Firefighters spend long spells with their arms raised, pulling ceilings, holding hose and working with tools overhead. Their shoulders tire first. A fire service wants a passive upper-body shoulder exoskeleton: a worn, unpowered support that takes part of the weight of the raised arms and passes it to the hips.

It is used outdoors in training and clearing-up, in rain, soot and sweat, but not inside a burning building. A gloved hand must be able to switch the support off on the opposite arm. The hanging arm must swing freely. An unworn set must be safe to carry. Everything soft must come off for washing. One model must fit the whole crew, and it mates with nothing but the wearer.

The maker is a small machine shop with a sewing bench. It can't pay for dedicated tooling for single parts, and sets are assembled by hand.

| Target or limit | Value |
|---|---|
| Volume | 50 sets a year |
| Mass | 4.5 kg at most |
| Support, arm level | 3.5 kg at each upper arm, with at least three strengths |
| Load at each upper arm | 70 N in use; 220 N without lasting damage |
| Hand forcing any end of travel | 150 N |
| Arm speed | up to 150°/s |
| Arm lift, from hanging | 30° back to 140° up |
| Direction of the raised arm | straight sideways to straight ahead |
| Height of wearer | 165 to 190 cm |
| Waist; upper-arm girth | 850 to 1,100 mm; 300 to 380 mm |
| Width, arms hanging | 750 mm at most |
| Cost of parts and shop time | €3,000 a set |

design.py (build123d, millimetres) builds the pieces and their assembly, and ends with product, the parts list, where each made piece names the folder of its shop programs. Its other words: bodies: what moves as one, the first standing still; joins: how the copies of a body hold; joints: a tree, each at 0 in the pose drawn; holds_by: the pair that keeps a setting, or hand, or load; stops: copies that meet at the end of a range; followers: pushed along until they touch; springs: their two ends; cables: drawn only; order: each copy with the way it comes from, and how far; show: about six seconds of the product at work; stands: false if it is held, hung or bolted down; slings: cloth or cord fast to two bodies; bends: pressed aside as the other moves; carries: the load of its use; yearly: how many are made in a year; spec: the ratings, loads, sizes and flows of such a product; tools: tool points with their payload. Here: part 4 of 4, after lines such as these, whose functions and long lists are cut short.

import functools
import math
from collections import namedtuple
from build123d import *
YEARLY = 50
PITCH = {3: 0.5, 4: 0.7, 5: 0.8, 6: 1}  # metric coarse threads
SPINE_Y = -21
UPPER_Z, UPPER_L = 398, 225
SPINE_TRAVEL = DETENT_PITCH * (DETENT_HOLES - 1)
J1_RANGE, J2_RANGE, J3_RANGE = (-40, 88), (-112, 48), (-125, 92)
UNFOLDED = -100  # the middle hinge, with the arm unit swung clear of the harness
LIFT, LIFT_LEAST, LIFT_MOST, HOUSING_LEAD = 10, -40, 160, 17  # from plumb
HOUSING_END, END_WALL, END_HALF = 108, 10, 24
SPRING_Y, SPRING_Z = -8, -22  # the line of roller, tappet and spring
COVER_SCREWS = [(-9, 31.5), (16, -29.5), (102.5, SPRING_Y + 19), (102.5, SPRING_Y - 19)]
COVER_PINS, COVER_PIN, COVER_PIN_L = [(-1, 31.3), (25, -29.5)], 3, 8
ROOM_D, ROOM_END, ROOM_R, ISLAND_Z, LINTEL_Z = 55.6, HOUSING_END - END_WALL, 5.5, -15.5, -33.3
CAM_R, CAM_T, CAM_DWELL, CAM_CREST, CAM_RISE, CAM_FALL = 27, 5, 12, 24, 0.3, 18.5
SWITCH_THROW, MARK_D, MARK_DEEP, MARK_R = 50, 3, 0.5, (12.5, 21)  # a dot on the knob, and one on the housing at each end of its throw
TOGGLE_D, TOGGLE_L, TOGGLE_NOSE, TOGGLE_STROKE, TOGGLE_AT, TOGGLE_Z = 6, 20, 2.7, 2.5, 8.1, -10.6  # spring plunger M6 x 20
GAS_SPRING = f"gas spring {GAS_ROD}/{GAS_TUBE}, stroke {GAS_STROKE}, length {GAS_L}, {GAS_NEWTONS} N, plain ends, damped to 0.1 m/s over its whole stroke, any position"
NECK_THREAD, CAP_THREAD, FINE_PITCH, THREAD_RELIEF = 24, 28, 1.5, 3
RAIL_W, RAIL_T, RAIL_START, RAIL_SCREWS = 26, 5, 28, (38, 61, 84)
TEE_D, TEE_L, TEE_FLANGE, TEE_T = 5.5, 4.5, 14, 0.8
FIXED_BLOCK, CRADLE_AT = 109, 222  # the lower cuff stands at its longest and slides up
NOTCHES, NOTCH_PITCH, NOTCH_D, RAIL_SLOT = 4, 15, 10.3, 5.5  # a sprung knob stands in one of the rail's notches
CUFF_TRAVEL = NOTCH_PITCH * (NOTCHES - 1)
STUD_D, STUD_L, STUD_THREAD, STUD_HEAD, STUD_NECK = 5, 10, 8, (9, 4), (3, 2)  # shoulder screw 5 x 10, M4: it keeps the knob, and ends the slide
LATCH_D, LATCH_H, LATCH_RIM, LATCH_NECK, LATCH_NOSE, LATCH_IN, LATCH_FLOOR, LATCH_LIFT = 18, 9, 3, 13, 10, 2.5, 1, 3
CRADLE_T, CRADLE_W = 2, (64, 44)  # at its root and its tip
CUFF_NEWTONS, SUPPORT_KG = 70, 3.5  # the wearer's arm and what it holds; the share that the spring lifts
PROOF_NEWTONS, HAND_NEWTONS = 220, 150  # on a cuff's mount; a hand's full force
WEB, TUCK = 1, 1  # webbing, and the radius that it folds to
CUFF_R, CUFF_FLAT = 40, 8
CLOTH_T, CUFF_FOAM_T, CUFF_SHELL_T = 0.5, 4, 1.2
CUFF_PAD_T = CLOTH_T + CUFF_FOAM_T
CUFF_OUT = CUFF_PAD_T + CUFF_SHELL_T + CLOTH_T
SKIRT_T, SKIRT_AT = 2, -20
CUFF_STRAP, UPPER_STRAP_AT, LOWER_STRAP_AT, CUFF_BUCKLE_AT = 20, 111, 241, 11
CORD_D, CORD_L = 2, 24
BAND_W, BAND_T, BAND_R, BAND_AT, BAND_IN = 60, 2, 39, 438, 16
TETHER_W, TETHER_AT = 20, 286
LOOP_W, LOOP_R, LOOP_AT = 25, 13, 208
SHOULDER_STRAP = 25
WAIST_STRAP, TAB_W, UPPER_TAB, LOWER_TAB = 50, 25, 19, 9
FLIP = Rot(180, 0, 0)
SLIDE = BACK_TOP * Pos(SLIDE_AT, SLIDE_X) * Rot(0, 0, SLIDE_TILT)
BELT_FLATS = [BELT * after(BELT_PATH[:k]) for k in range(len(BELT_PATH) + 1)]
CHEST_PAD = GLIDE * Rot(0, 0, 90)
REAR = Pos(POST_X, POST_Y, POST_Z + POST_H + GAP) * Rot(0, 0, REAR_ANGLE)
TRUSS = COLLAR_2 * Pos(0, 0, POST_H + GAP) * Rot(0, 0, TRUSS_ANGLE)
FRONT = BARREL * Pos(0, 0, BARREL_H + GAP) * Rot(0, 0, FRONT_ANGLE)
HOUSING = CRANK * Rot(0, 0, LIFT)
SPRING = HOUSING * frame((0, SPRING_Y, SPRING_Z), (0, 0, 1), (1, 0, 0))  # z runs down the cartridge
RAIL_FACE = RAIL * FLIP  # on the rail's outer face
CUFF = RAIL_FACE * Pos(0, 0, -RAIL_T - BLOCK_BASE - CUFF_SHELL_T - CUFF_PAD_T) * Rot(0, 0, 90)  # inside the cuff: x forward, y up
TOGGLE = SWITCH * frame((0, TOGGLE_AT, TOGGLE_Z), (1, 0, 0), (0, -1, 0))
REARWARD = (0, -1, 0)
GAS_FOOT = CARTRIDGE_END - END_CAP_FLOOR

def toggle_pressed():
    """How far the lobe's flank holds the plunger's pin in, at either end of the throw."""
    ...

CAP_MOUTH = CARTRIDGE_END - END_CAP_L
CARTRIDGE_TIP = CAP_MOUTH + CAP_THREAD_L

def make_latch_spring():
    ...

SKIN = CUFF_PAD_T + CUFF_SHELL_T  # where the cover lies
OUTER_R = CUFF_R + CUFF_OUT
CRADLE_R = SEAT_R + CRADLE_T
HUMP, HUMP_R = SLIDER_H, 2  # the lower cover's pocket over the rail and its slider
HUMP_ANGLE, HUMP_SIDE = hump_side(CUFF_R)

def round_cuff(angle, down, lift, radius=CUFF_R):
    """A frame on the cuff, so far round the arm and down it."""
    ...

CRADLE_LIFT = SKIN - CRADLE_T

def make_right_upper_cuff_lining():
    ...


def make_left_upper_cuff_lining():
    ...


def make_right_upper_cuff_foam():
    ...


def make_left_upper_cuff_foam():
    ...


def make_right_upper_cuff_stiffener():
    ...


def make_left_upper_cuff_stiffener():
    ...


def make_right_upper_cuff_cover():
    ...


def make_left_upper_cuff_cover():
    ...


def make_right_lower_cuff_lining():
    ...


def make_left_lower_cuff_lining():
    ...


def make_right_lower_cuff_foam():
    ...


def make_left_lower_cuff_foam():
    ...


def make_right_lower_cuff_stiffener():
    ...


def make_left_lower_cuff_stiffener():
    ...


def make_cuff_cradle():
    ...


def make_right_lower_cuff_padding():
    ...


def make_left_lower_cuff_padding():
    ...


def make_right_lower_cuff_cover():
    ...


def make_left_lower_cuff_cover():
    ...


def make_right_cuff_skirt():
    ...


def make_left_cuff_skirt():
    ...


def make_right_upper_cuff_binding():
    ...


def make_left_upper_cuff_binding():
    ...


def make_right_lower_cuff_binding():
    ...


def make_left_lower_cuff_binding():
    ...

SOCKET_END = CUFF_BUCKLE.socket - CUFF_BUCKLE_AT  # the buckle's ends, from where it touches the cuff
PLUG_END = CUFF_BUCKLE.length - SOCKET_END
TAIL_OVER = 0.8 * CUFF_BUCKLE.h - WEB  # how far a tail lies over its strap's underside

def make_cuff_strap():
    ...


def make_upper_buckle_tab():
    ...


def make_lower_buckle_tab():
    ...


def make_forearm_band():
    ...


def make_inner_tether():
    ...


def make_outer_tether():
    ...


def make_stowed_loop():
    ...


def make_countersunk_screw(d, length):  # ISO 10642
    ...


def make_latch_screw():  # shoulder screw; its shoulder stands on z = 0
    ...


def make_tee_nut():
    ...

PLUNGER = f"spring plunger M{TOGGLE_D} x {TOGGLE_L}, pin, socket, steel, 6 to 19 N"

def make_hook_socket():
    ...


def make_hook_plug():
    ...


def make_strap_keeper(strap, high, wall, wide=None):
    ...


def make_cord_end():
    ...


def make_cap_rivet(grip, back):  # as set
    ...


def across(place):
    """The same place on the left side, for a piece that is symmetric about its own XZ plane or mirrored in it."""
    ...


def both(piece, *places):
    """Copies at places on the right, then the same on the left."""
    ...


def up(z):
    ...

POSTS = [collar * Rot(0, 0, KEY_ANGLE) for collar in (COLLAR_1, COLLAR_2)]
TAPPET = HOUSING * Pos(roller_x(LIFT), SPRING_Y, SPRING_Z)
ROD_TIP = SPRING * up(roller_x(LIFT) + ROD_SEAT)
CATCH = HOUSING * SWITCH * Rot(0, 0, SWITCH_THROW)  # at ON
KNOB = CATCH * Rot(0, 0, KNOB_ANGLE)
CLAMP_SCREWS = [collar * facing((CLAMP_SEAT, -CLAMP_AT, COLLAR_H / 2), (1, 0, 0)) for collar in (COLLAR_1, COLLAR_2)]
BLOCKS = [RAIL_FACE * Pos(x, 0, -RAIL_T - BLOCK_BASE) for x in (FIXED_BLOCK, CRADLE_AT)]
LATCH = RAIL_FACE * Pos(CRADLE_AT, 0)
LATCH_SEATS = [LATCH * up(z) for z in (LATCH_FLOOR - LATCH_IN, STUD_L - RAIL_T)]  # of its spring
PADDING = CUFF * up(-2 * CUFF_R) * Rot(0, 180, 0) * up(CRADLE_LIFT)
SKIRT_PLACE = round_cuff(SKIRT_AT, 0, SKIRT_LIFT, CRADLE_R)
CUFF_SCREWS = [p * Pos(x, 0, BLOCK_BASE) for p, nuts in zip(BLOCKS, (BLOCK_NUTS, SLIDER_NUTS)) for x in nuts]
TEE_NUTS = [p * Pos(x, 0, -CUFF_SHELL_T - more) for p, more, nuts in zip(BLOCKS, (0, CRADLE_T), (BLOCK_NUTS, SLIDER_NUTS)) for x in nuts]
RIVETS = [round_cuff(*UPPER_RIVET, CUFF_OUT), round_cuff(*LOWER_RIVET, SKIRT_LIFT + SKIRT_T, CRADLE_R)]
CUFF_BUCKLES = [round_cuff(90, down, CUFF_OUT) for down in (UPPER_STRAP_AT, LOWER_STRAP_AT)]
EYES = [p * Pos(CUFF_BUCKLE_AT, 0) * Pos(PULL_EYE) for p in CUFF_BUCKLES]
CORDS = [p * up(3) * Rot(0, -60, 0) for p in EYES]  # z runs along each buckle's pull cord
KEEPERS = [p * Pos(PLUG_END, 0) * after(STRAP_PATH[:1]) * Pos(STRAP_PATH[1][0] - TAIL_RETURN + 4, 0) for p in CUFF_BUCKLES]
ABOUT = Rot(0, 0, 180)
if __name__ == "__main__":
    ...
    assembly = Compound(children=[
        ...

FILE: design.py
        *both(make_latch_spring(), LATCH_SEATS[0]),  # Latch spring
        *both(make_latch_screw(), LATCH * up(-RAIL_T)),  # Latch screw
        *both(make_tee_nut(), *TEE_NUTS),  # Cuff nut
        *both(make_countersunk_screw(4, 8), *CUFF_SCREWS[:2]),  # Upper cuff screw
        *both(make_countersunk_screw(4, 10), *CUFF_SCREWS[2:]),  # Lower cuff screw
        *both(make_cuff_cradle(), CUFF * Pos(0, -CRADLE_AT, CRADLE_LIFT)),  # Cuff cradle
        CUFF * make_right_upper_cuff_lining(),  # Right upper cuff lining-1
        across(CUFF) * make_left_upper_cuff_lining(),  # Left upper cuff lining-1
        CUFF * up(CLOTH_T) * make_right_upper_cuff_foam(),  # Right upper cuff foam-1
        across(CUFF * up(CLOTH_T)) * make_left_upper_cuff_foam(),  # Left upper cuff foam-1
        CUFF * up(CUFF_PAD_T) * make_right_upper_cuff_stiffener(),  # Right upper cuff stiffener-1
        across(CUFF * up(CUFF_PAD_T)) * make_left_upper_cuff_stiffener(),  # Left upper cuff stiffener-1
        CUFF * up(SKIN) * make_right_upper_cuff_cover(),  # Right upper cuff cover-1
        across(CUFF * up(SKIN)) * make_left_upper_cuff_cover(),  # Left upper cuff cover-1
        CUFF * make_right_upper_cuff_binding(),  # Right upper cuff binding-1
        across(CUFF) * make_left_upper_cuff_binding(),  # Left upper cuff binding-1
        CUFF * up(-CRADLE_T) * make_right_lower_cuff_lining(),  # Right lower cuff lining-1
        across(CUFF * up(-CRADLE_T)) * make_left_lower_cuff_lining(),  # Left lower cuff lining-1
        CUFF * up(CLOTH_T - CRADLE_T) * make_right_lower_cuff_foam(),  # Right lower cuff foam-1
        across(CUFF * up(CLOTH_T - CRADLE_T)) * make_left_lower_cuff_foam(),  # Left lower cuff foam-1
        CUFF * up(CUFF_PAD_T - CRADLE_T) * make_right_lower_cuff_stiffener(),  # Right lower cuff stiffener-1
        across(CUFF * up(CUFF_PAD_T - CRADLE_T)) * make_left_lower_cuff_stiffener(),  # Left lower cuff stiffener-1
        PADDING * make_right_lower_cuff_padding(),  # Right lower cuff padding-1
        across(PADDING) * make_left_lower_cuff_padding(),  # Left lower cuff padding-1
        CUFF * up(SKIN + HUMP) * make_right_lower_cuff_cover(),  # Right lower cuff cover-1
        across(CUFF * up(SKIN + HUMP)) * make_left_lower_cuff_cover(),  # Left lower cuff cover-1
        CUFF * up(-CRADLE_T) * make_right_lower_cuff_binding(),  # Right lower cuff binding-1
        across(CUFF * up(-CRADLE_T)) * make_left_lower_cuff_binding(),  # Left lower cuff binding-1
        SKIRT_PLACE * make_right_cuff_skirt(),  # Right cuff skirt-1
        across(SKIRT_PLACE) * make_left_cuff_skirt(),  # Left cuff skirt-1
        *both(make_cap_rivet(CUFF_SHELL_T + CLOTH_T + 0.25, 1.5), RIVETS[0]),  # Upper rivet
        *both(make_cap_rivet(SKIRT_T - 0.6, 0.6), RIVETS[1]),  # Lower rivet
        *both(make_hook_socket(), *[p * Pos(CUFF_BUCKLE_AT, 0) for p in CUFF_BUCKLES]),  # Cuff buckle socket
        *both(make_hook_plug(), *[p * Pos(CUFF_BUCKLE_AT, 0) for p in CUFF_BUCKLES]),  # Cuff buckle plug
        *both(make_strap_keeper(CUFF_STRAP, TAIL_OVER + WEB, 1), *KEEPERS),  # Cuff keeper
        *both(make_cord_end(), *[p * up(CORD_L) for p in CORDS]),  # Cord end
        *both(make_cuff_strap(), *[p * Pos(PLUG_END, 0) for p in CUFF_BUCKLES]),  # Cuff strap
        *both(make_upper_buckle_tab(), CUFF_BUCKLES[0] * Pos(-SOCKET_END, 0) * ABOUT),  # Upper buckle tab
        *both(make_lower_buckle_tab(), CUFF_BUCKLES[1] * Pos(-SOCKET_END, 0) * ABOUT),  # Lower buckle tab
        CUFF * Pos(0, -BAND_AT, -CUFF_R - BAND_IN - BAND_R - BAND_T) * make_forearm_band(),  # Forearm band-1
        CUFF * Pos(0, -TETHER_AT, -CUFF_R - OUTER_R) * Rot(0, 0, -90) * FLIP * make_inner_tether(),  # Inner tether-1
        CUFF * Pos(0, -TETHER_AT, CUFF_OUT + HUMP) * Rot(0, 0, -90) * make_outer_tether(),  # Outer tether-1
        across(round_cuff(HUMP_ANGLE, LOOP_AT, CUFF_OUT) * Pos(-HUMP_SIDE / 2, 0)) * make_stowed_loop(),  # Stowed loop-1
    ])


# ---------------------------------------------------------------- product

BLACK, BRIGHT, CLOTH = "black anodised", "aluminium", "black fabric"
SIDES = ("Right", "Left")
TAPE_GRAMS = 4  # a metre
HINGE_NAMES = ("back hinge", "middle hinge", "outer hinge")
HAND_LEVERS = (300, 230, 300, CRADLE_AT)  # with which a hand forces the hinges and the lift against their stops


def made(material, finish, *names, **more):
    return {name: {"folder": name.lower().replace(" ", "_"), "material": material, "finish": finish, **more} for name in names}


def bought(what, *names, **more):
    return {name: {"bought": what, **more} for name in names}


def handed(*names):
    return [f"{side} {name}" for name in names for side in SIDES]


def male(d, pitch, start, end):
    return [{"male": True, "d": d, "pitch": pitch, "from": [0, 0, start], "to": [0, 0, end]}]


def female(d, pitch, start, end):
    return [{"male": False, "d": d, "pitch": pitch, "from": list(start), "to": list(end)}]


def buckle(name, what, socket_grams, plug_grams):
    return {f"{name} buckle {half}": {"bought": f"{what}, acetal, black", "material": "acetal (POM)", "finish": "black plastic", "grams": grams}
            for half, grams in (("socket", socket_grams), ("plug", plug_grams))}


def tape(metres, *names):
    return bought("binding tape 25 mm, nylon, black", *names, material="fabric", finish=CLOTH, grams=round(TAPE_GRAMS * metres, 1))


def numbered(name, *numbers):
    return [f"{name}-{k}" for k in numbers]


def every(name, count):
    return numbered(name, *range(1, count + 1))


def put(copies, way=None, travel=40):
    return {"put": [copies] if isinstance(copies, str) else copies, **({"from": list(way), "travel": travel} if way else {})}


def threaded(*copies):
    return [{"put": [copy], "in_place": "threaded"} for copy in copies]


def group(name, steps, way, travel):
    return [{"group": name, "steps": steps}, put("@" + name, way, travel)]


FORWARD, UPWARD, DOWNWARD = (0, 1, 0), (0, 0, 1), (0, 0, -1)
PER_SIDE = {"Post": 2, "Post key": 2, "Clamp screw": 2, "Hinge bush": 6, "Long shaft": 2, "Shaft washer": 3, "Shaft circlip": 3, "Hub bearing outer ring": 2, "Hub bearing inner ring": 2,
            "Stop buffer": 2, "Cover screw": len(COVER_SCREWS), "Cover pin": len(COVER_PINS), "Rail screw": len(RAIL_SCREWS), "Cuff nut": 4, "Upper cuff screw": 2,
            "Lower cuff screw": 2, "Cuff buckle socket": 2, "Cuff buckle plug": 2, "Cuff strap": 2, "Cuff keeper": 2, "Cord end": 2, "Waist screw": 6, "Nut strip": 2}
SIDEWAYS, SWINGING, IN_FRONT, ACROSS = (22, 43, -120), (50, -61, 25), (50, -59, 44), (80, -94, 69)


def one_side(side):
    """Bodies, joins, joints and order of assembly of one arm support and its share of the harness."""
    left, low = side == "Left", side.lower()

    def one(name, k=1):
        return f"{side} {name}-1" if name[0].islower() else f"{name}-{k + left * PER_SIDE.get(name, 1)}"

    def some(name, *numbers):
        return [one(name, k) for k in numbers or range(1, PER_SIDE[name] + 1)]

    def at(place):
        return [round(v, 4) for v in (across(place) if left else place).position]

    def way(place, x=0, y=0, z=1):
        return [round(v * flip, 6) for v, flip in zip((place * Pos(x, y, z)).position - place.position, (-1 if left else 1, 1, 1))]

    def hinge(name, on, moves, place, **more):
        return {"name": f"{low} {name}", "type": "hinge", "on": on, "moves": moves, "at": at(place), "axis": way(place, z=-1 if left else 1), **more}

    def slide(name, on, moves, place, axis, **more):
        return {"name": f"{low} {name}", "type": "slide", "on": on, "moves": moves, "at": at(place), "axis": axis, **more}

    def stop(name, value, *pair):
        return {"joint": f"{low} {name}", "at": value, "between": list(pair)}

    def folded(hinges):
        return {f"{low} {name}": value for name, value in zip(HINGE_NAMES, hinges)}

    rear, truss, front, arm, rod, roller, switch, toggle, cuff, latch = (
        f"{low} {name}" for name in ("rear link", "truss link", "front link", "arm", "spring rod", "roller", "switch", "plunger pin", "cuff", "latch"))
    links, barrels = [one(name) for name in ("rear link", "truss link", "front link")], [*some("Post"), one("truss link")]
    shafts, bushes = [*some("Long shaft"), one("Short shaft")], [some("Hinge bush", 2 * k + 1, 2 * k + 2) for k in range(3)]
    washers, circlips = some("Shaft washer"), some("Shaft circlip")
    stacks = [[links[k], shafts[k], washers[k], circlips[k]] for k in range(3)]
    layers = [[one(f"{which} cuff {name}") for name in ("lining", "foam", "stiffener", "cover", "binding")] for which in ("upper", "lower")]
    tabs, rivets = ([one(f"{which} {name}") for which in ("Upper", "Lower")] for name in ("buckle tab", "rivet"))
    cuff_screws, cuff_nuts = [some(f"{which} cuff screw") for which in ("Upper", "Lower")], [some("Cuff nut", 2 * k + 1, 2 * k + 2) for k in (0, 1)]
    blocks, catch, plunger = [one("Cuff block"), one("Cuff slider")], one("spring catch"), [one("Spring plunger body"), one("Spring plunger pin")]
    cuffs = [[*layers[k], tabs[k], rivets[k], *cuff_screws[k], *cuff_nuts[k], blocks[k],
              *(one(name, k + 1) for name in ("Cuff buckle socket", "Cuff buckle plug", "Cuff strap", "Cuff keeper", "Cord end"))] for k in (0, 1)]
    cradle, padding, skirt, arm_centre = one("Cuff cradle"), one("lower cuff padding"), one("cuff skirt"), CUFF * Pos(-CUFF_FLAT, -CRADLE_AT, -CRADLE_R)
    forearm = ["Stowed loop-1"] if left else ["Outer tether-1", "Inner tether-1", "Forearm band-1"]
    housing, cover, outward, inward, down_cartridge = one("housing"), one("housing cover"), way(HOUSING), way(HOUSING, z=-1), way(SPRING)

    bodies = {
        rear: [*stacks[0], *bushes[1], *(one(name, 2) for name in ("Post", "Post key", "Clamp screw"))],
        truss: [*stacks[1], *bushes[2]],
        front: [*stacks[2], *some("Hub bearing inner ring"), *map(one, ("crank", "Cam", "Cam pin", "Hub ring", "Hub sleeve", "Hub cap", "Hub screw"))],
        arm: [*cuffs[0], *(c for name in ("Hub bearing outer ring", "Stop buffer", "Cover pin", "Cover screw", "Rail screw") for c in some(name)), housing, cover,
              *map(one, ("Spring cartridge", "End cap", "Gas spring tube", "Catch stop pin", "Spring plunger body", "Cuff rail", "Block screw"))],
        rod: [*map(one, ("Gas spring rod", "Rod shoe", "Shoe pin", "Tappet", "Roller pin", "Roller hub"))], roller: [one("Roller ring")],
        switch: [catch, one("Switch knob"), one("Knob pin")], toggle: plunger[1:],
        cuff: [*cuffs[1], cradle, padding, skirt, one("Latch screw"), one("Latch spring"), *forearm], latch: [one("Cuff latch")]}

    joins = [[one("Post"), one("Post foot"), "clamp"], [one("Post", 2), links[0], "clamp"],
             *[[pin, barrel, "press"] for pin, barrel in zip(some("Post key"), barrels)],
             *[[bush, barrels[k], "press"] for k in range(3) for bush in bushes[k]],
             *[join for k in range(3) for join in ([shafts[k], links[k], "press"], [circlips[k], shafts[k], "snap"])],
             *[[copy, housing, "press"] for copy in (one("Hub bearing outer ring"), *some("Stop buffer"), *some("Cover pin"))], [one("Hub bearing outer ring", 2), cover, "press"],
             *[[copy, one("crank"), "press"] for copy in (one("Cam pin"), one("Hub bearing inner ring", 2))], *[[one(name), one("Tappet"), "press"] for name in ("Roller pin", "Shoe pin")],
             [one("Catch stop pin"), housing, "press"], *[[one("Knob pin"), copy, "press"] for copy in (catch, one("Switch knob"))],
             *[[nut, layers[k][2], "press"] for k in (0, 1) for nut in cuff_nuts[k]],
             *[[a, b, "sew"] for k, (lining, foam, stiffener, outside, rim) in enumerate(layers)
               for a, b in ((lining, foam), (foam, stiffener), (outside, padding if k else stiffener), (rim, lining), (tabs[k], outside), (one("Cuff strap", k + 1), outside),
                            (one("Cuff keeper", k + 1), one("Cuff strap", k + 1)))],
             [padding, layers[1][2], "sew"], [skirt, layers[1][4], "sew"], [rivets[0], layers[0][2], "stake"], [rivets[1], skirt, "stake"],
             *[[tabs[k], one("Cuff buckle socket", k + 1), "sew"] for k in (0, 1)],
             *[[one("Cuff strap", k + 1), one("Cuff buckle plug", k + 1), "tie"] for k in (0, 1)],  # reeved through the adjuster
             *[[strap, layers[1][3], "sew"] for strap in forearm[:2]], *[[strap, band, "sew"] for strap in forearm[:2] for band in forearm[2:]],
             *[[one(name), "Back facing-1", "sew"] for name in ("Leg pocket", "Slide anchor")], [one("Strap slide"), one("Slide anchor"), "tie"],  # reeved round the slide's bar
             *[[one(name), one("shoulder foam"), "sew"] for name in ("shoulder lining", "shoulder cover")], [one("shoulder binding"), one("shoulder lining"), "sew"],
             [one("shoulder cover"), "Back lining-1", "sew"], *[[one(name), one("shoulder cover"), "sew"] for name in ("shoulder webbing", "Shoulder band")],
             [one("Ladder lock"), one("shoulder webbing"), "sew"], [one("Side strap"), one("Ladder lock"), "tie"], [one("Side strap"), one("Waist strap"), "sew"],  # reeved through the lock
             ["Short chest strap-1" if left else "Long chest strap-1", one("Chest glide"), "sew"], [one("shoulder webbing"), one("Chest glide"), "tie"],  # woven through the glide
             [one("hip wing"), "Belt stiffener-1", "sew"], *[[one(name), one("hip wing"), "sew"] for name in ("Upper tab", "Lower tab", "Waist strap")], [one("Waist keeper"), one("Waist strap"), "sew"]]

    # A hinge has its whole range where the others keep the arm unit off the wearer
    lift_range = [LIFT_LEAST - LIFT, LIFT_MOST - LIFT]
    cuff_range = [-CUFF_TRAVEL - (NOTCH_D - STUD_D) / 2, (NOTCH_D - STUD_D) / 2]
    joints = [hinge("back hinge", "frame", rear, REAR, range=list(J1_RANGE), after={f"{low} middle hinge": UNFOLDED}),
              hinge("middle hinge", rear, truss, TRUSS, range=list(J2_RANGE), after={f"{low} back hinge": J1_RANGE[0] + 5, f"{low} outer hinge": J3_RANGE[0] + 5}),
              hinge("outer hinge", truss, front, FRONT, range=list(J3_RANGE), after={f"{low} middle hinge": UNFOLDED}),
              hinge("lift", front, arm, HOUSING, range=lift_range, after=folded(SWINGING), holds_by="hand"),  # it swings free on the cam's round rim, and past the crest the wearer's arm holds it
              slide("spring stroke", arm, rod, ROD_TIP, down_cartridge, range=[-CAM_FALL, CAM_RISE]),  # the gas keeps the rod on the tappet, and the roller on the cam
              hinge("roller", rod, roller, TAPPET),
              hinge("spring switch", arm, switch, CATCH, range=[-SWITCH_THROW, 0], holds_by=[plunger[1], catch]),
              slide("switch toggle", arm, toggle, HOUSING * TOGGLE, way(HOUSING * TOGGLE, z=-1), range=[-toggle_pressed(), TOGGLE_STROKE - toggle_pressed()]),
              slide("cuff slide", arm, cuff, BLOCKS[1], way(RAIL_FACE, 1, 0, 0), range=cuff_range, after={f"{low} cuff latch": LATCH_LIFT}, holds_by=[one("Cuff latch"), one("Cuff rail")]),
              slide("cuff latch", cuff, latch, LATCH, outward, range=[0, LATCH_LIFT])]
    followers = [{"joint": f"{low} spring stroke", "between": [one("Roller ring"), one("Cam")], "toward": -1}, {"joint": f"{low} switch toggle", "between": [plunger[1], catch], "toward": -1}]
    stops = [*[stop(name, end, barrels[k], links[k]) for k, (name, ends) in enumerate(zip(HINGE_NAMES, (J1_RANGE, J2_RANGE, J3_RANGE))) for end in ends],
             *[stop("lift", end, buffer, one("crank")) for end, buffer in zip(lift_range[::-1], some("Stop buffer"))],
             *[stop("spring switch", end, catch, one("Catch stop pin")) for end in (-SWITCH_THROW, 0)],
             *[stop("cuff slide", end, one("Latch screw"), one("Cuff rail")) for end in cuff_range],
             *[stop("cuff latch", end, one("Cuff latch"), one(name)) for end, name in ((0, "Cuff rail"), (LATCH_LIFT, "Latch screw"))]]

    def bush_steps(k):
        return [put(bushes[k][0], DOWNWARD, 20), put(bushes[k][1], UPWARD, 20)]

    def post_steps(k):
        steps = [put(barrels[k]), *bush_steps(k), put(one("Post key", k + 1), way(POSTS[k], 1, 0, 0))]
        return [*group(f"{low} post {k + 1}", steps, UPWARD, 40), put(one("Clamp screw", k + 1), way(CLAMP_SCREWS[k]), 22)]

    def link_steps(k):
        return [put(links[k]), put(shafts[k], UPWARD, 120)]

    def hang(k, name, steps):
        return [*group(f"{low} {name}", steps, UPWARD, 90), put(washers[k], DOWNWARD, 10), put(circlips[k], DOWNWARD, 10)]

    def cuff_steps(k):
        """A cuff is sewn and bound on the bench; it comes off the rail with one screw."""
        lining, foam, stiffener, outside, rim = layers[k]
        block, along = [put(blocks[k], outward), put(cuff_screws[k], outward, 15)], way(RAIL_FACE, 1, 0, 0)
        inlaid = [put(padding, way(CUFF, z=-1), 120), put(cradle, way(round_cuff(-45, 0, 0)), 30)] if k else []
        stud = [put(rivets[k], way(RIVETS[k]), 10)]
        return [put(stiffener), *inlaid, put(cuff_nuts[k], inward, 15), *block * k, put(outside, way(CUFF), 120), *stud * (1 - k), put(foam, along, 300), put(lining, along, 300), *threaded(rim),
                *[put(skirt, way(round_cuff(-90, 0, 0)), 60), *stud] * k,
                put([one("Cuff buckle socket", k + 1), one("Cuff buckle plug", k + 1)], way(CUFF_BUCKLES[k])), put(one("Cuff keeper", k + 1), way(KEEPERS[k]), 20),
                *threaded(tabs[k], one("Cuff strap", k + 1), *forearm * k), put(one("Cord end", k + 1), way(CORDS[k]), 15), *block * (1 - k)]

    hub_bearings = [[one(f"Hub bearing {ring} ring", k) for ring in ("outer", "inner")] for k in (1, 2)]
    crank_steps = [put(one("crank")), put(one("Cam pin"), inward), put(one("Cam"), inward), put(one("Hub sleeve"), inward)]
    tappet_steps = [put(one("Tappet")), put(one("Rod shoe"), down_cartridge), put(one("Shoe pin"), way(TAPPET, 0, 1, 0)),
                    put([one("Roller hub"), one("Roller ring")], way(SPRING, z=-1)), put(one("Roller pin"), outward)]
    cover_steps = [put(cover), put(hub_bearings[1], outward)]
    arm_steps = [put(housing), put(hub_bearings[0], inward, 60), put([*some("Stop buffer"), *some("Cover pin"), one("Catch stop pin")], inward, 50),
                 put(catch, inward, 50), put(one("Switch knob"), outward), put(one("Knob pin"), way(KNOB, 1, 0, 0)), put(plunger, way(HOUSING * TOGGLE, z=-1), 30),
                 *group(f"{low} tappet", tappet_steps, inward, 50), *group(f"{low} crank", crank_steps, inward, 70),
                 *group(f"{low} cover", cover_steps, inward, 30), put(some("Cover screw"), inward, 15),
                 put(one("Spring cartridge"), down_cartridge, 20),
                 put(one("Hub ring"), outward), *group(f"{low} front link", link_steps(2), outward, 30), put(one("Hub cap"), outward), put(one("Hub screw"), outward),
                 put(one("Cuff rail"), inward), put(some("Rail screw"), inward, 15),
                 put([one("Gas spring tube"), one("Gas spring rod")], down_cartridge, 100), put(one("End cap"), down_cartridge, 30)]
    chain = [*post_steps(0), *hang(0, "rear", link_steps(0)), *post_steps(1), *hang(1, "truss", [*link_steps(1), *bush_steps(2)]), *hang(2, "arm unit", arm_steps)]
    dress = [*group(f"{low} upper cuff", cuff_steps(0), inward, 12), put(one("Block screw"), outward, 15),
             *group(f"{low} lower cuff", cuff_steps(1), way(RAIL_FACE, 1, 0, 0), 110), *[put(one(name), outward, 25) for name in ("Cuff latch", "Latch spring", "Latch screw")]]
    belt = [put(some("Nut strip"), way(BELT_FLATS[1], z=-1), 15), put(one("hip wing"), DOWNWARD, 170), put([one("Upper tab"), one("Lower tab")], way(BELT_FLATS[1]), 20)]
    shoulder_steps = [put(one("shoulder foam")), put(one("shoulder cover"), UPWARD, 60), put(one("shoulder lining"), DOWNWARD, 60), *threaded(one("shoulder binding"))]
    harness = [*group(f"{low} shoulder pad", shoulder_steps, FORWARD, 60), put([one("Ladder lock"), one("Chest glide")], FORWARD), *threaded(one("shoulder webbing")),
               put(one("Shoulder band"), way(CHEST_PAD), 20)]
    hang_harness = [put(one("Leg pocket"), REARWARD, 20), put(one("Strap slide"), way(SLIDE, z=-1), 20), *threaded(one("Slide anchor"))]
    return {"bodies": bodies, "joins": joins, "joints": joints, "followers": followers, "stops": stops, "chain": chain, "dress": dress, "belt": belt, "harness": harness, "hang harness": hang_harness,
            "horn screws": [put(one("Horn screw"), way(SLIDE, z=-1), 15)], "waist screws": [put(some("Waist screw"), way(BELT_FLATS[1]), 15)], "bends": [[skirt, rivets[0]]],
            "cables": [{"d": CORD_D, "finish": CLOTH, "through": [[body, at(eye * up(-1)), way(eye)], *[[body, at(place * up(z)), way(place)] for z in (6, CORD_L + 6)]]}
                       for body, eye, place in zip((arm, cuff), EYES, CORDS)],
            "springs": [{"copy": one("Latch spring"), "from": [latch, at(LATCH_SEATS[0])], "to": [cuff, at(LATCH_SEATS[1])]}],
            "carries": [{"on": [cradle], "newtons": CUFF_NEWTONS}],
            "tools": [{"on": cradle, "at": at(arm_centre), "payload_kg": SUPPORT_KG}],
            "loads": [{"on": cradle, "newtons": PROOF_NEWTONS, "at": at(arm_centre)},
                      *[{"joint": f"{low} {name}", "newton_metres": HAND_NEWTONS * lever / 1000} for name, lever in zip((*HINGE_NAMES, "lift"), HAND_LEVERS)]]}


ARMS = [one_side(side) for side in SIDES]


def of_both(key):
    return [item for side in ARMS for item in side[key]]


def pose(hinges, lift, seconds):
    return {"move": {f"{side.lower()} {name}": value for side in SIDES for name, value in zip((*HINGE_NAMES, "lift"), (*hinges, lift))}, "seconds": seconds}


product = {
    "name": "Passive upper-body shoulder exoskeleton",
    "yearly": YEARLY,
    "stands": False,  # it is worn
    "pieces": {
        **made("aluminium 7075-T6", "#3b3e44 anodised", "Back plate"),
        **made("aluminium 7075-T6", BLACK, "Mounting bar", "Lower tube", "Post foot", "Post", "Cuff rail", "Cuff cradle", "Cuff latch", *handed("rear link", "truss link", "front link")),
        **made("aluminium 7075-T6", BRIGHT, "Strap slide", *handed("crank")),
        **{name: made("aluminium 7075-T6", BLACK, name, threads=female(NECK_THREAD, FINE_PITCH, *[(x, side * SPRING_Y, SPRING_Z) for x in (HOUSING_END, ROOM_END)]))[name]
           for name, side in zip(handed("housing"), (1, -1))},
        **made("aluminium 6061-T6", BLACK, "Spring cartridge",
               threads=male(NECK_THREAD, FINE_PITCH, ROOM_END, HOUSING_END - THREAD_RELIEF) + male(CAP_THREAD, FINE_PITCH, CARTRIDGE_TIP, CAP_MOUTH + THREAD_RELIEF)),
        **made("aluminium 6061-T6", BLACK, "End cap", threads=female(CAP_THREAD, FINE_PITCH, (0, 0, CAP_MOUTH), (0, 0, GAS_FOOT - THREAD_RELIEF))),
        **made("stainless steel 420", "stainless steel", "Long shaft", "Short shaft"),
        **made("case-hardening steel 16MnCr5", "blackened steel", "Cam", "Rod shoe", *handed("spring catch")),
        **made("aluminium 6061-T6", BLACK, "Waist plate", "Spine socket", "Spine saddle", "Upper tube", "Spine foot", "Cuff block", "Cuff slider", *handed("housing cover")),
        **made("aluminium 6061-T6", BRIGHT, "Hub ring", "Hub sleeve", "Hub cap", "Nut strip"),
        **made("stainless steel 304", "stainless steel", "Latch spring"),
        **made("acetal (POM)", "white plastic", "Switch knob"),
        **made("acetal (POM)", "black plastic", "Spine plug", "Tappet"),
        **made("PA12", "black plastic", "Spine liner"),
        **made("rubber", "black rubber", "Stop buffer"),
        **made("PP", "black plastic", "Belt stiffener", *handed("upper cuff stiffener", "lower cuff stiffener"), flexible=True),
        # Flame-retardant nylon cloth and webbing, and closed-cell foam
        **made("fabric", CLOTH, "Back facing", "Back lining", "Belt lining", "Leg pocket", "Slide anchor", "Shoulder band", "Hanger tab", "Side strap", "Long chest strap", "Short chest strap", "Waist strap",
               "Cuff strap", "Upper buckle tab", "Lower buckle tab", "Forearm band", "Inner tether", "Outer tether", "Stowed loop",
               *handed("hip wing", "shoulder lining", "shoulder cover", "shoulder webbing", "upper cuff lining", "lower cuff lining", "upper cuff cover", "lower cuff cover", "cuff skirt")),
        **made("foam", "black foam", "Back foam", "Soft belt foam", "Firm belt foam", *handed("shoulder foam", "upper cuff foam", "lower cuff foam", "lower cuff padding")),
        **made("fabric", "#e8502a fabric", "Upper tab", "Lower tab"),
        **tape(1.4, "Back binding"), **tape(1.7, "Belt binding"), **tape(1, *handed("shoulder binding")), **tape(0.8, *handed("upper cuff binding", "lower cuff binding")),
        **bought("ISO7380 M5x8", "Plate screw", finish="blackened steel"),
        **bought("ISO7380 M5x35", "Tube screw", finish="zinc steel"),
        **bought("ISO7380 M4x8", "Waist screw", finish="zinc steel"),
        **bought("ISO7380 M4x12", "Rail screw"),
        **bought("ISO10642 M4x8", "Upper cuff screw"),
        **bought("ISO10642 M4x10", "Block screw", "Lower cuff screw"),
        **bought("ISO4762 M5x20", "Clamp screw", finish="zinc steel"),
        **bought("ISO4762 M5x45", "Foot screw", finish="zinc steel"),
        **bought("ISO10642 M3x8", "Horn screw", finish="blackened steel"),
        **bought("ISO10642 M3x10", "Cover screw", finish="blackened steel"),
        **bought("ISO10642 M4x14", "Spine screw"),
        **bought("ISO10642 M5x14", "Post foot screw"),
        **bought("ISO10642 M5x16", "Hub screw"),
        **bought("CLINCH M5", "Foot nut"),
        **bought("ISO2338 5x35", "Socket pin"),
        **bought("ISO2338 3x24", "Plug pin"),
        **bought("ISO2338 3x8", "Post key", "Cover pin", "Catch stop pin"),
        **bought("ISO2338 4x16", "Shoe pin"),
        **bought("slotted spring pin ISO 8752 2 x 16, heavy duty, 2.82 kN", "Knob pin", material="spring steel", finish="oiled spring steel", grams=0.24, flexible=True),
        **bought("hardened dowel pin 5 m6 x 16, steel, ISO 8734", "Cam pin", material="steel", finish="steel", grams=2.4),
        **bought("hardened dowel pin 5 m6 x 30, steel, ISO 8734", "Roller pin", material="steel", finish="steel", grams=4.6),
        **bought("round-base tee nut M4 x 4.5, flange 14 x 0.8, stainless", "Cuff nut", material="stainless steel", finish="stainless steel", grams=1.3,
                 threads=female(4, PITCH[4], (0, 0, TEE_L), (0, 0, -TEE_T))),
        **bought("shim washer DIN 988 14 x 20 x 1, stainless", "Shaft washer", material="stainless steel", finish="stainless steel", grams=1.3),
        **bought("shaft circlip DIN 471 14 x 1, groove 13.4 x 1.1", "Shaft circlip", material="spring steel", finish="blackened spring steel", grams=0.65),
        **bought("flanged plain bush 14 x 16 x 12, flange 22, plastic", "Hinge bush", material="filled pa6 with solid lubricant", finish="dark grey plastic", grams=1.08),
        **bought("BEARING 6902", "Hub bearing outer ring", "Hub bearing inner ring"),  # sealed, 2RS
        **{name: bought("yoke track roller NATR 5 PP, 5 x 16 x 12, sealed", name, material="bearing steel 100Cr6", finish="steel", grams=grams)[name] for name, grams in (("Roller hub", 6), ("Roller ring", 8))},
        **bought("shoulder screw 5 x 10, M4, 12.9", "Latch screw", material="alloy steel 12.9", finish="blackened steel", grams=4, threads=male(4, PITCH[4], -STUD_NECK[1], -STUD_THREAD)),
        **bought(GAS_SPRING, "Gas spring tube", material="steel", finish="black paint", grams=60),
        **bought(GAS_SPRING, "Gas spring rod", material="steel", finish="chrome", grams=28),
        **bought(PLUNGER, "Spring plunger body", material="mild steel", finish="blackened steel", grams=2.75, threads=male(TOGGLE_D, PITCH[TOGGLE_D], -TOGGLE_L, 0)),
        **bought(PLUNGER, "Spring plunger pin", material="hardened steel", finish="hardened steel", grams=0.25),
        **bought("tube snap button 6 mm, domed, for a tube of 24", "Snap button", material="spring steel", finish="zinc steel", grams=4, flexible=True),
        **bought("double cap rivet 15 mm, stem 5, brass, nickel plated", "Upper rivet", material="brass", finish="nickel", grams=1.2, set=True),
        **bought("double cap rivet 15 mm, stem 3, brass, nickel plated", "Lower rivet", material="brass", finish="nickel", grams=1.1, set=True),
        **bought("cord end for 2 mm cord, acetal, black", "Cord end", material="acetal (POM)", finish="black plastic", grams=0.4),
        **bought("ladder lock 25 mm, acetal, black", "Ladder lock", material="acetal (POM)", finish="black plastic", grams=3.5),
        **bought("sternum strap glide 25 x 25 mm, acetal, black", "Chest glide", material="acetal (POM)", finish="black plastic", grams=4),
        **bought("strap keeper 50 mm, elastic", "Waist keeper", material="rubber", finish="black rubber", grams=2),
        **bought("strap keeper 25 mm, elastic", "Strap keeper", material="rubber", finish="black rubber", grams=1),
        **bought("strap keeper 20 mm, elastic", "Cuff keeper", material="rubber", finish="black rubber", grams=0.5),
        **buckle("Waist", f"dual-adjust side-release buckle {WAIST_STRAP} mm", 13, 10.8), **buckle("Chest", f"side-release buckle {SHOULDER_STRAP} mm", 3.2, 2.8),
        **buckle("Cuff", f"magnetic hook buckle {CUFF_STRAP} mm with adjuster and pull-cord release", 4, 4.5)},
    "bodies": {
        "frame": ["Back plate-1"],
        "belt": [*(f"{name}-1" for name in ("Lower tube", "Spine plug", "Plug pin", "Snap button", "Spine foot", "Tube screw", "Waist plate", "Belt stiffener", "Soft belt foam", "Firm belt foam", "Belt lining", "Belt binding",
                                           "Waist buckle socket", "Waist buckle plug", *handed("hip wing"))),
                 *(c for name in ("Foot screw", "Foot nut", "Upper tab", "Lower tab", "Waist strap", "Waist keeper") for c in every(name, 2)), *every("Waist screw", 12), *every("Nut strip", 4)],
        **ARMS[0]["bodies"], **ARMS[1]["bodies"]},
    "joins": [["Socket pin-1", "Spine socket-1", "press"], ["Spine liner-1", "Upper tube-1", "glue"], ["Plug pin-1", "Lower tube-1", "press"], ["Snap button-1", "Lower tube-1", "snap"],
              *[[nut, "Waist plate-1", "press"] for nut in every("Foot nut", 2)],
              ["Firm belt foam-1", "Belt stiffener-1", "sew"], ["Soft belt foam-1", "Firm belt foam-1", "sew"], ["Belt lining-1", "Soft belt foam-1", "sew"],
              ["Back facing-1", "Back foam-1", "sew"], ["Back lining-1", "Back foam-1", "sew"], ["Back binding-1", "Back lining-1", "sew"], ["Belt binding-1", "Belt lining-1", "sew"],
              ["Hanger tab-1", "Back facing-1", "sew"], ["Ladder lock-3", "Hanger tab-1", "sew"], ["Waist buckle plug-1", "Waist strap-1", "tie"], ["Waist buckle socket-1", "Waist strap-2", "tie"],  # both reeved through their adjusters
              ["Chest buckle plug-1", "Long chest strap-1", "tie"], ["Chest buckle socket-1", "Short chest strap-1", "sew"], ["Strap keeper-1", "Long chest strap-1", "sew"],
              *of_both("joins")],
    "joints": [{"name": "spine slide", "type": "slide", "on": "frame", "moves": "belt", "at": [0, SPINE_Y, UPPER_Z], "axis": list(UPWARD), "range": [0, SPINE_TRAVEL],
                "holds_by": ["Snap button-1", "Upper tube-1"]}, *of_both("joints")],
    "stops": [{"joint": "spine slide", "at": 0, "between": ["Spine plug-1", "Spine liner-1"]}, {"joint": "spine slide", "at": SPINE_TRAVEL, "between": ["Spine plug-1", "Socket pin-1"]}, *of_both("stops")],
    "followers": of_both("followers"),
    "bends": [["Snap button-1", "Upper tube-1"], *of_both("bends")],
    "slings": [[strap, "frame", "belt"] for strap in every("Side strap", 2)],
    "springs": of_both("springs"),
    "cables": of_both("cables"),
    "carries": of_both("carries"),
    "tools": of_both("tools"),
    "order": [
        put("Back plate-1"), put("Mounting bar-1", FORWARD), put(every("Plate screw", 8), REARWARD), *of_both("horn screws"),
        put(every("Post foot", 2), REARWARD), put(every("Post foot screw", 4), FORWARD),
        put("Spine saddle-1", REARWARD), put(every("Spine screw", 2), FORWARD),
        *group("spine", [put("Upper tube-1"), put("Spine liner-1", DOWNWARD, 110),
                         *group("lower spine", [put("Lower tube-1"), put("Snap button-1", UPWARD, 140), put("Spine plug-1", UPWARD), put("Plug pin-1", REARWARD)], UPWARD, 360),
                         put("Spine socket-1", UPWARD, 50), put("Socket pin-1", REARWARD)], REARWARD, 40),
        put(numbered("Spine screw", 3, 4, 5, 6), FORWARD, 15),
        *group("waist", [put("Waist plate-1"), put(every("Foot nut", 2), FORWARD), put("Spine foot-1", REARWARD), put(every("Foot screw", 2), REARWARD, 60)], DOWNWARD, 40),
        put("Tube screw-1", REARWARD),
        *of_both("chain"),
        # Belt and harness are sewn and bound on the bench, and come off again for washing
        *group("belt", [put("Belt stiffener-1"), *of_both("belt"), *[put(f"{name}-1", UPWARD, 180) for name in ("Firm belt foam", "Soft belt foam", "Belt lining")], *threaded("Belt binding-1"),
                        put(["Waist buckle socket-1", "Waist buckle plug-1", *every("Waist keeper", 2)], FORWARD), *threaded(*every("Waist strap", 2))], FORWARD, 30),
        *of_both("waist screws"),
        *group("harness", [put("Back foam-1"), put("Back lining-1", FORWARD), put("Back facing-1", REARWARD), *threaded("Back binding-1"), put("Ladder lock-3", REARWARD), *threaded("Hanger tab-1"),
                           *of_both("harness"), put(["Chest buckle socket-1", "Chest buckle plug-1", "Strap keeper-1"], FORWARD), *threaded("Long chest strap-1", "Short chest strap-1")], FORWARD, 30),
        *of_both("hang harness"),
        *threaded(*every("Side strap", 2)),
        *of_both("dress")],
    "show": [pose(SIDEWAYS, 80, 1.2), pose(SIDEWAYS, 135, 0.5), pose(SIDEWAYS, 80, 0.5),
             pose(IN_FRONT, 80, 1), pose(IN_FRONT, 145, 0.6),
             pose(ACROSS, 110, 0.7),
             pose(SWINGING, 60, 0.6), pose(SWINGING, -40, 0.8), pose(SWINGING, 20, 0.5), pose((0, 0, 0), 0, 0.5),
             *[{"move": {f"{side.lower()} spring switch": angle for side in SIDES}, "seconds": 0.3} for angle in (-SWITCH_THROW, 0)]],
    "spec": {"grams": 4500, "loads": of_both("loads")},
}
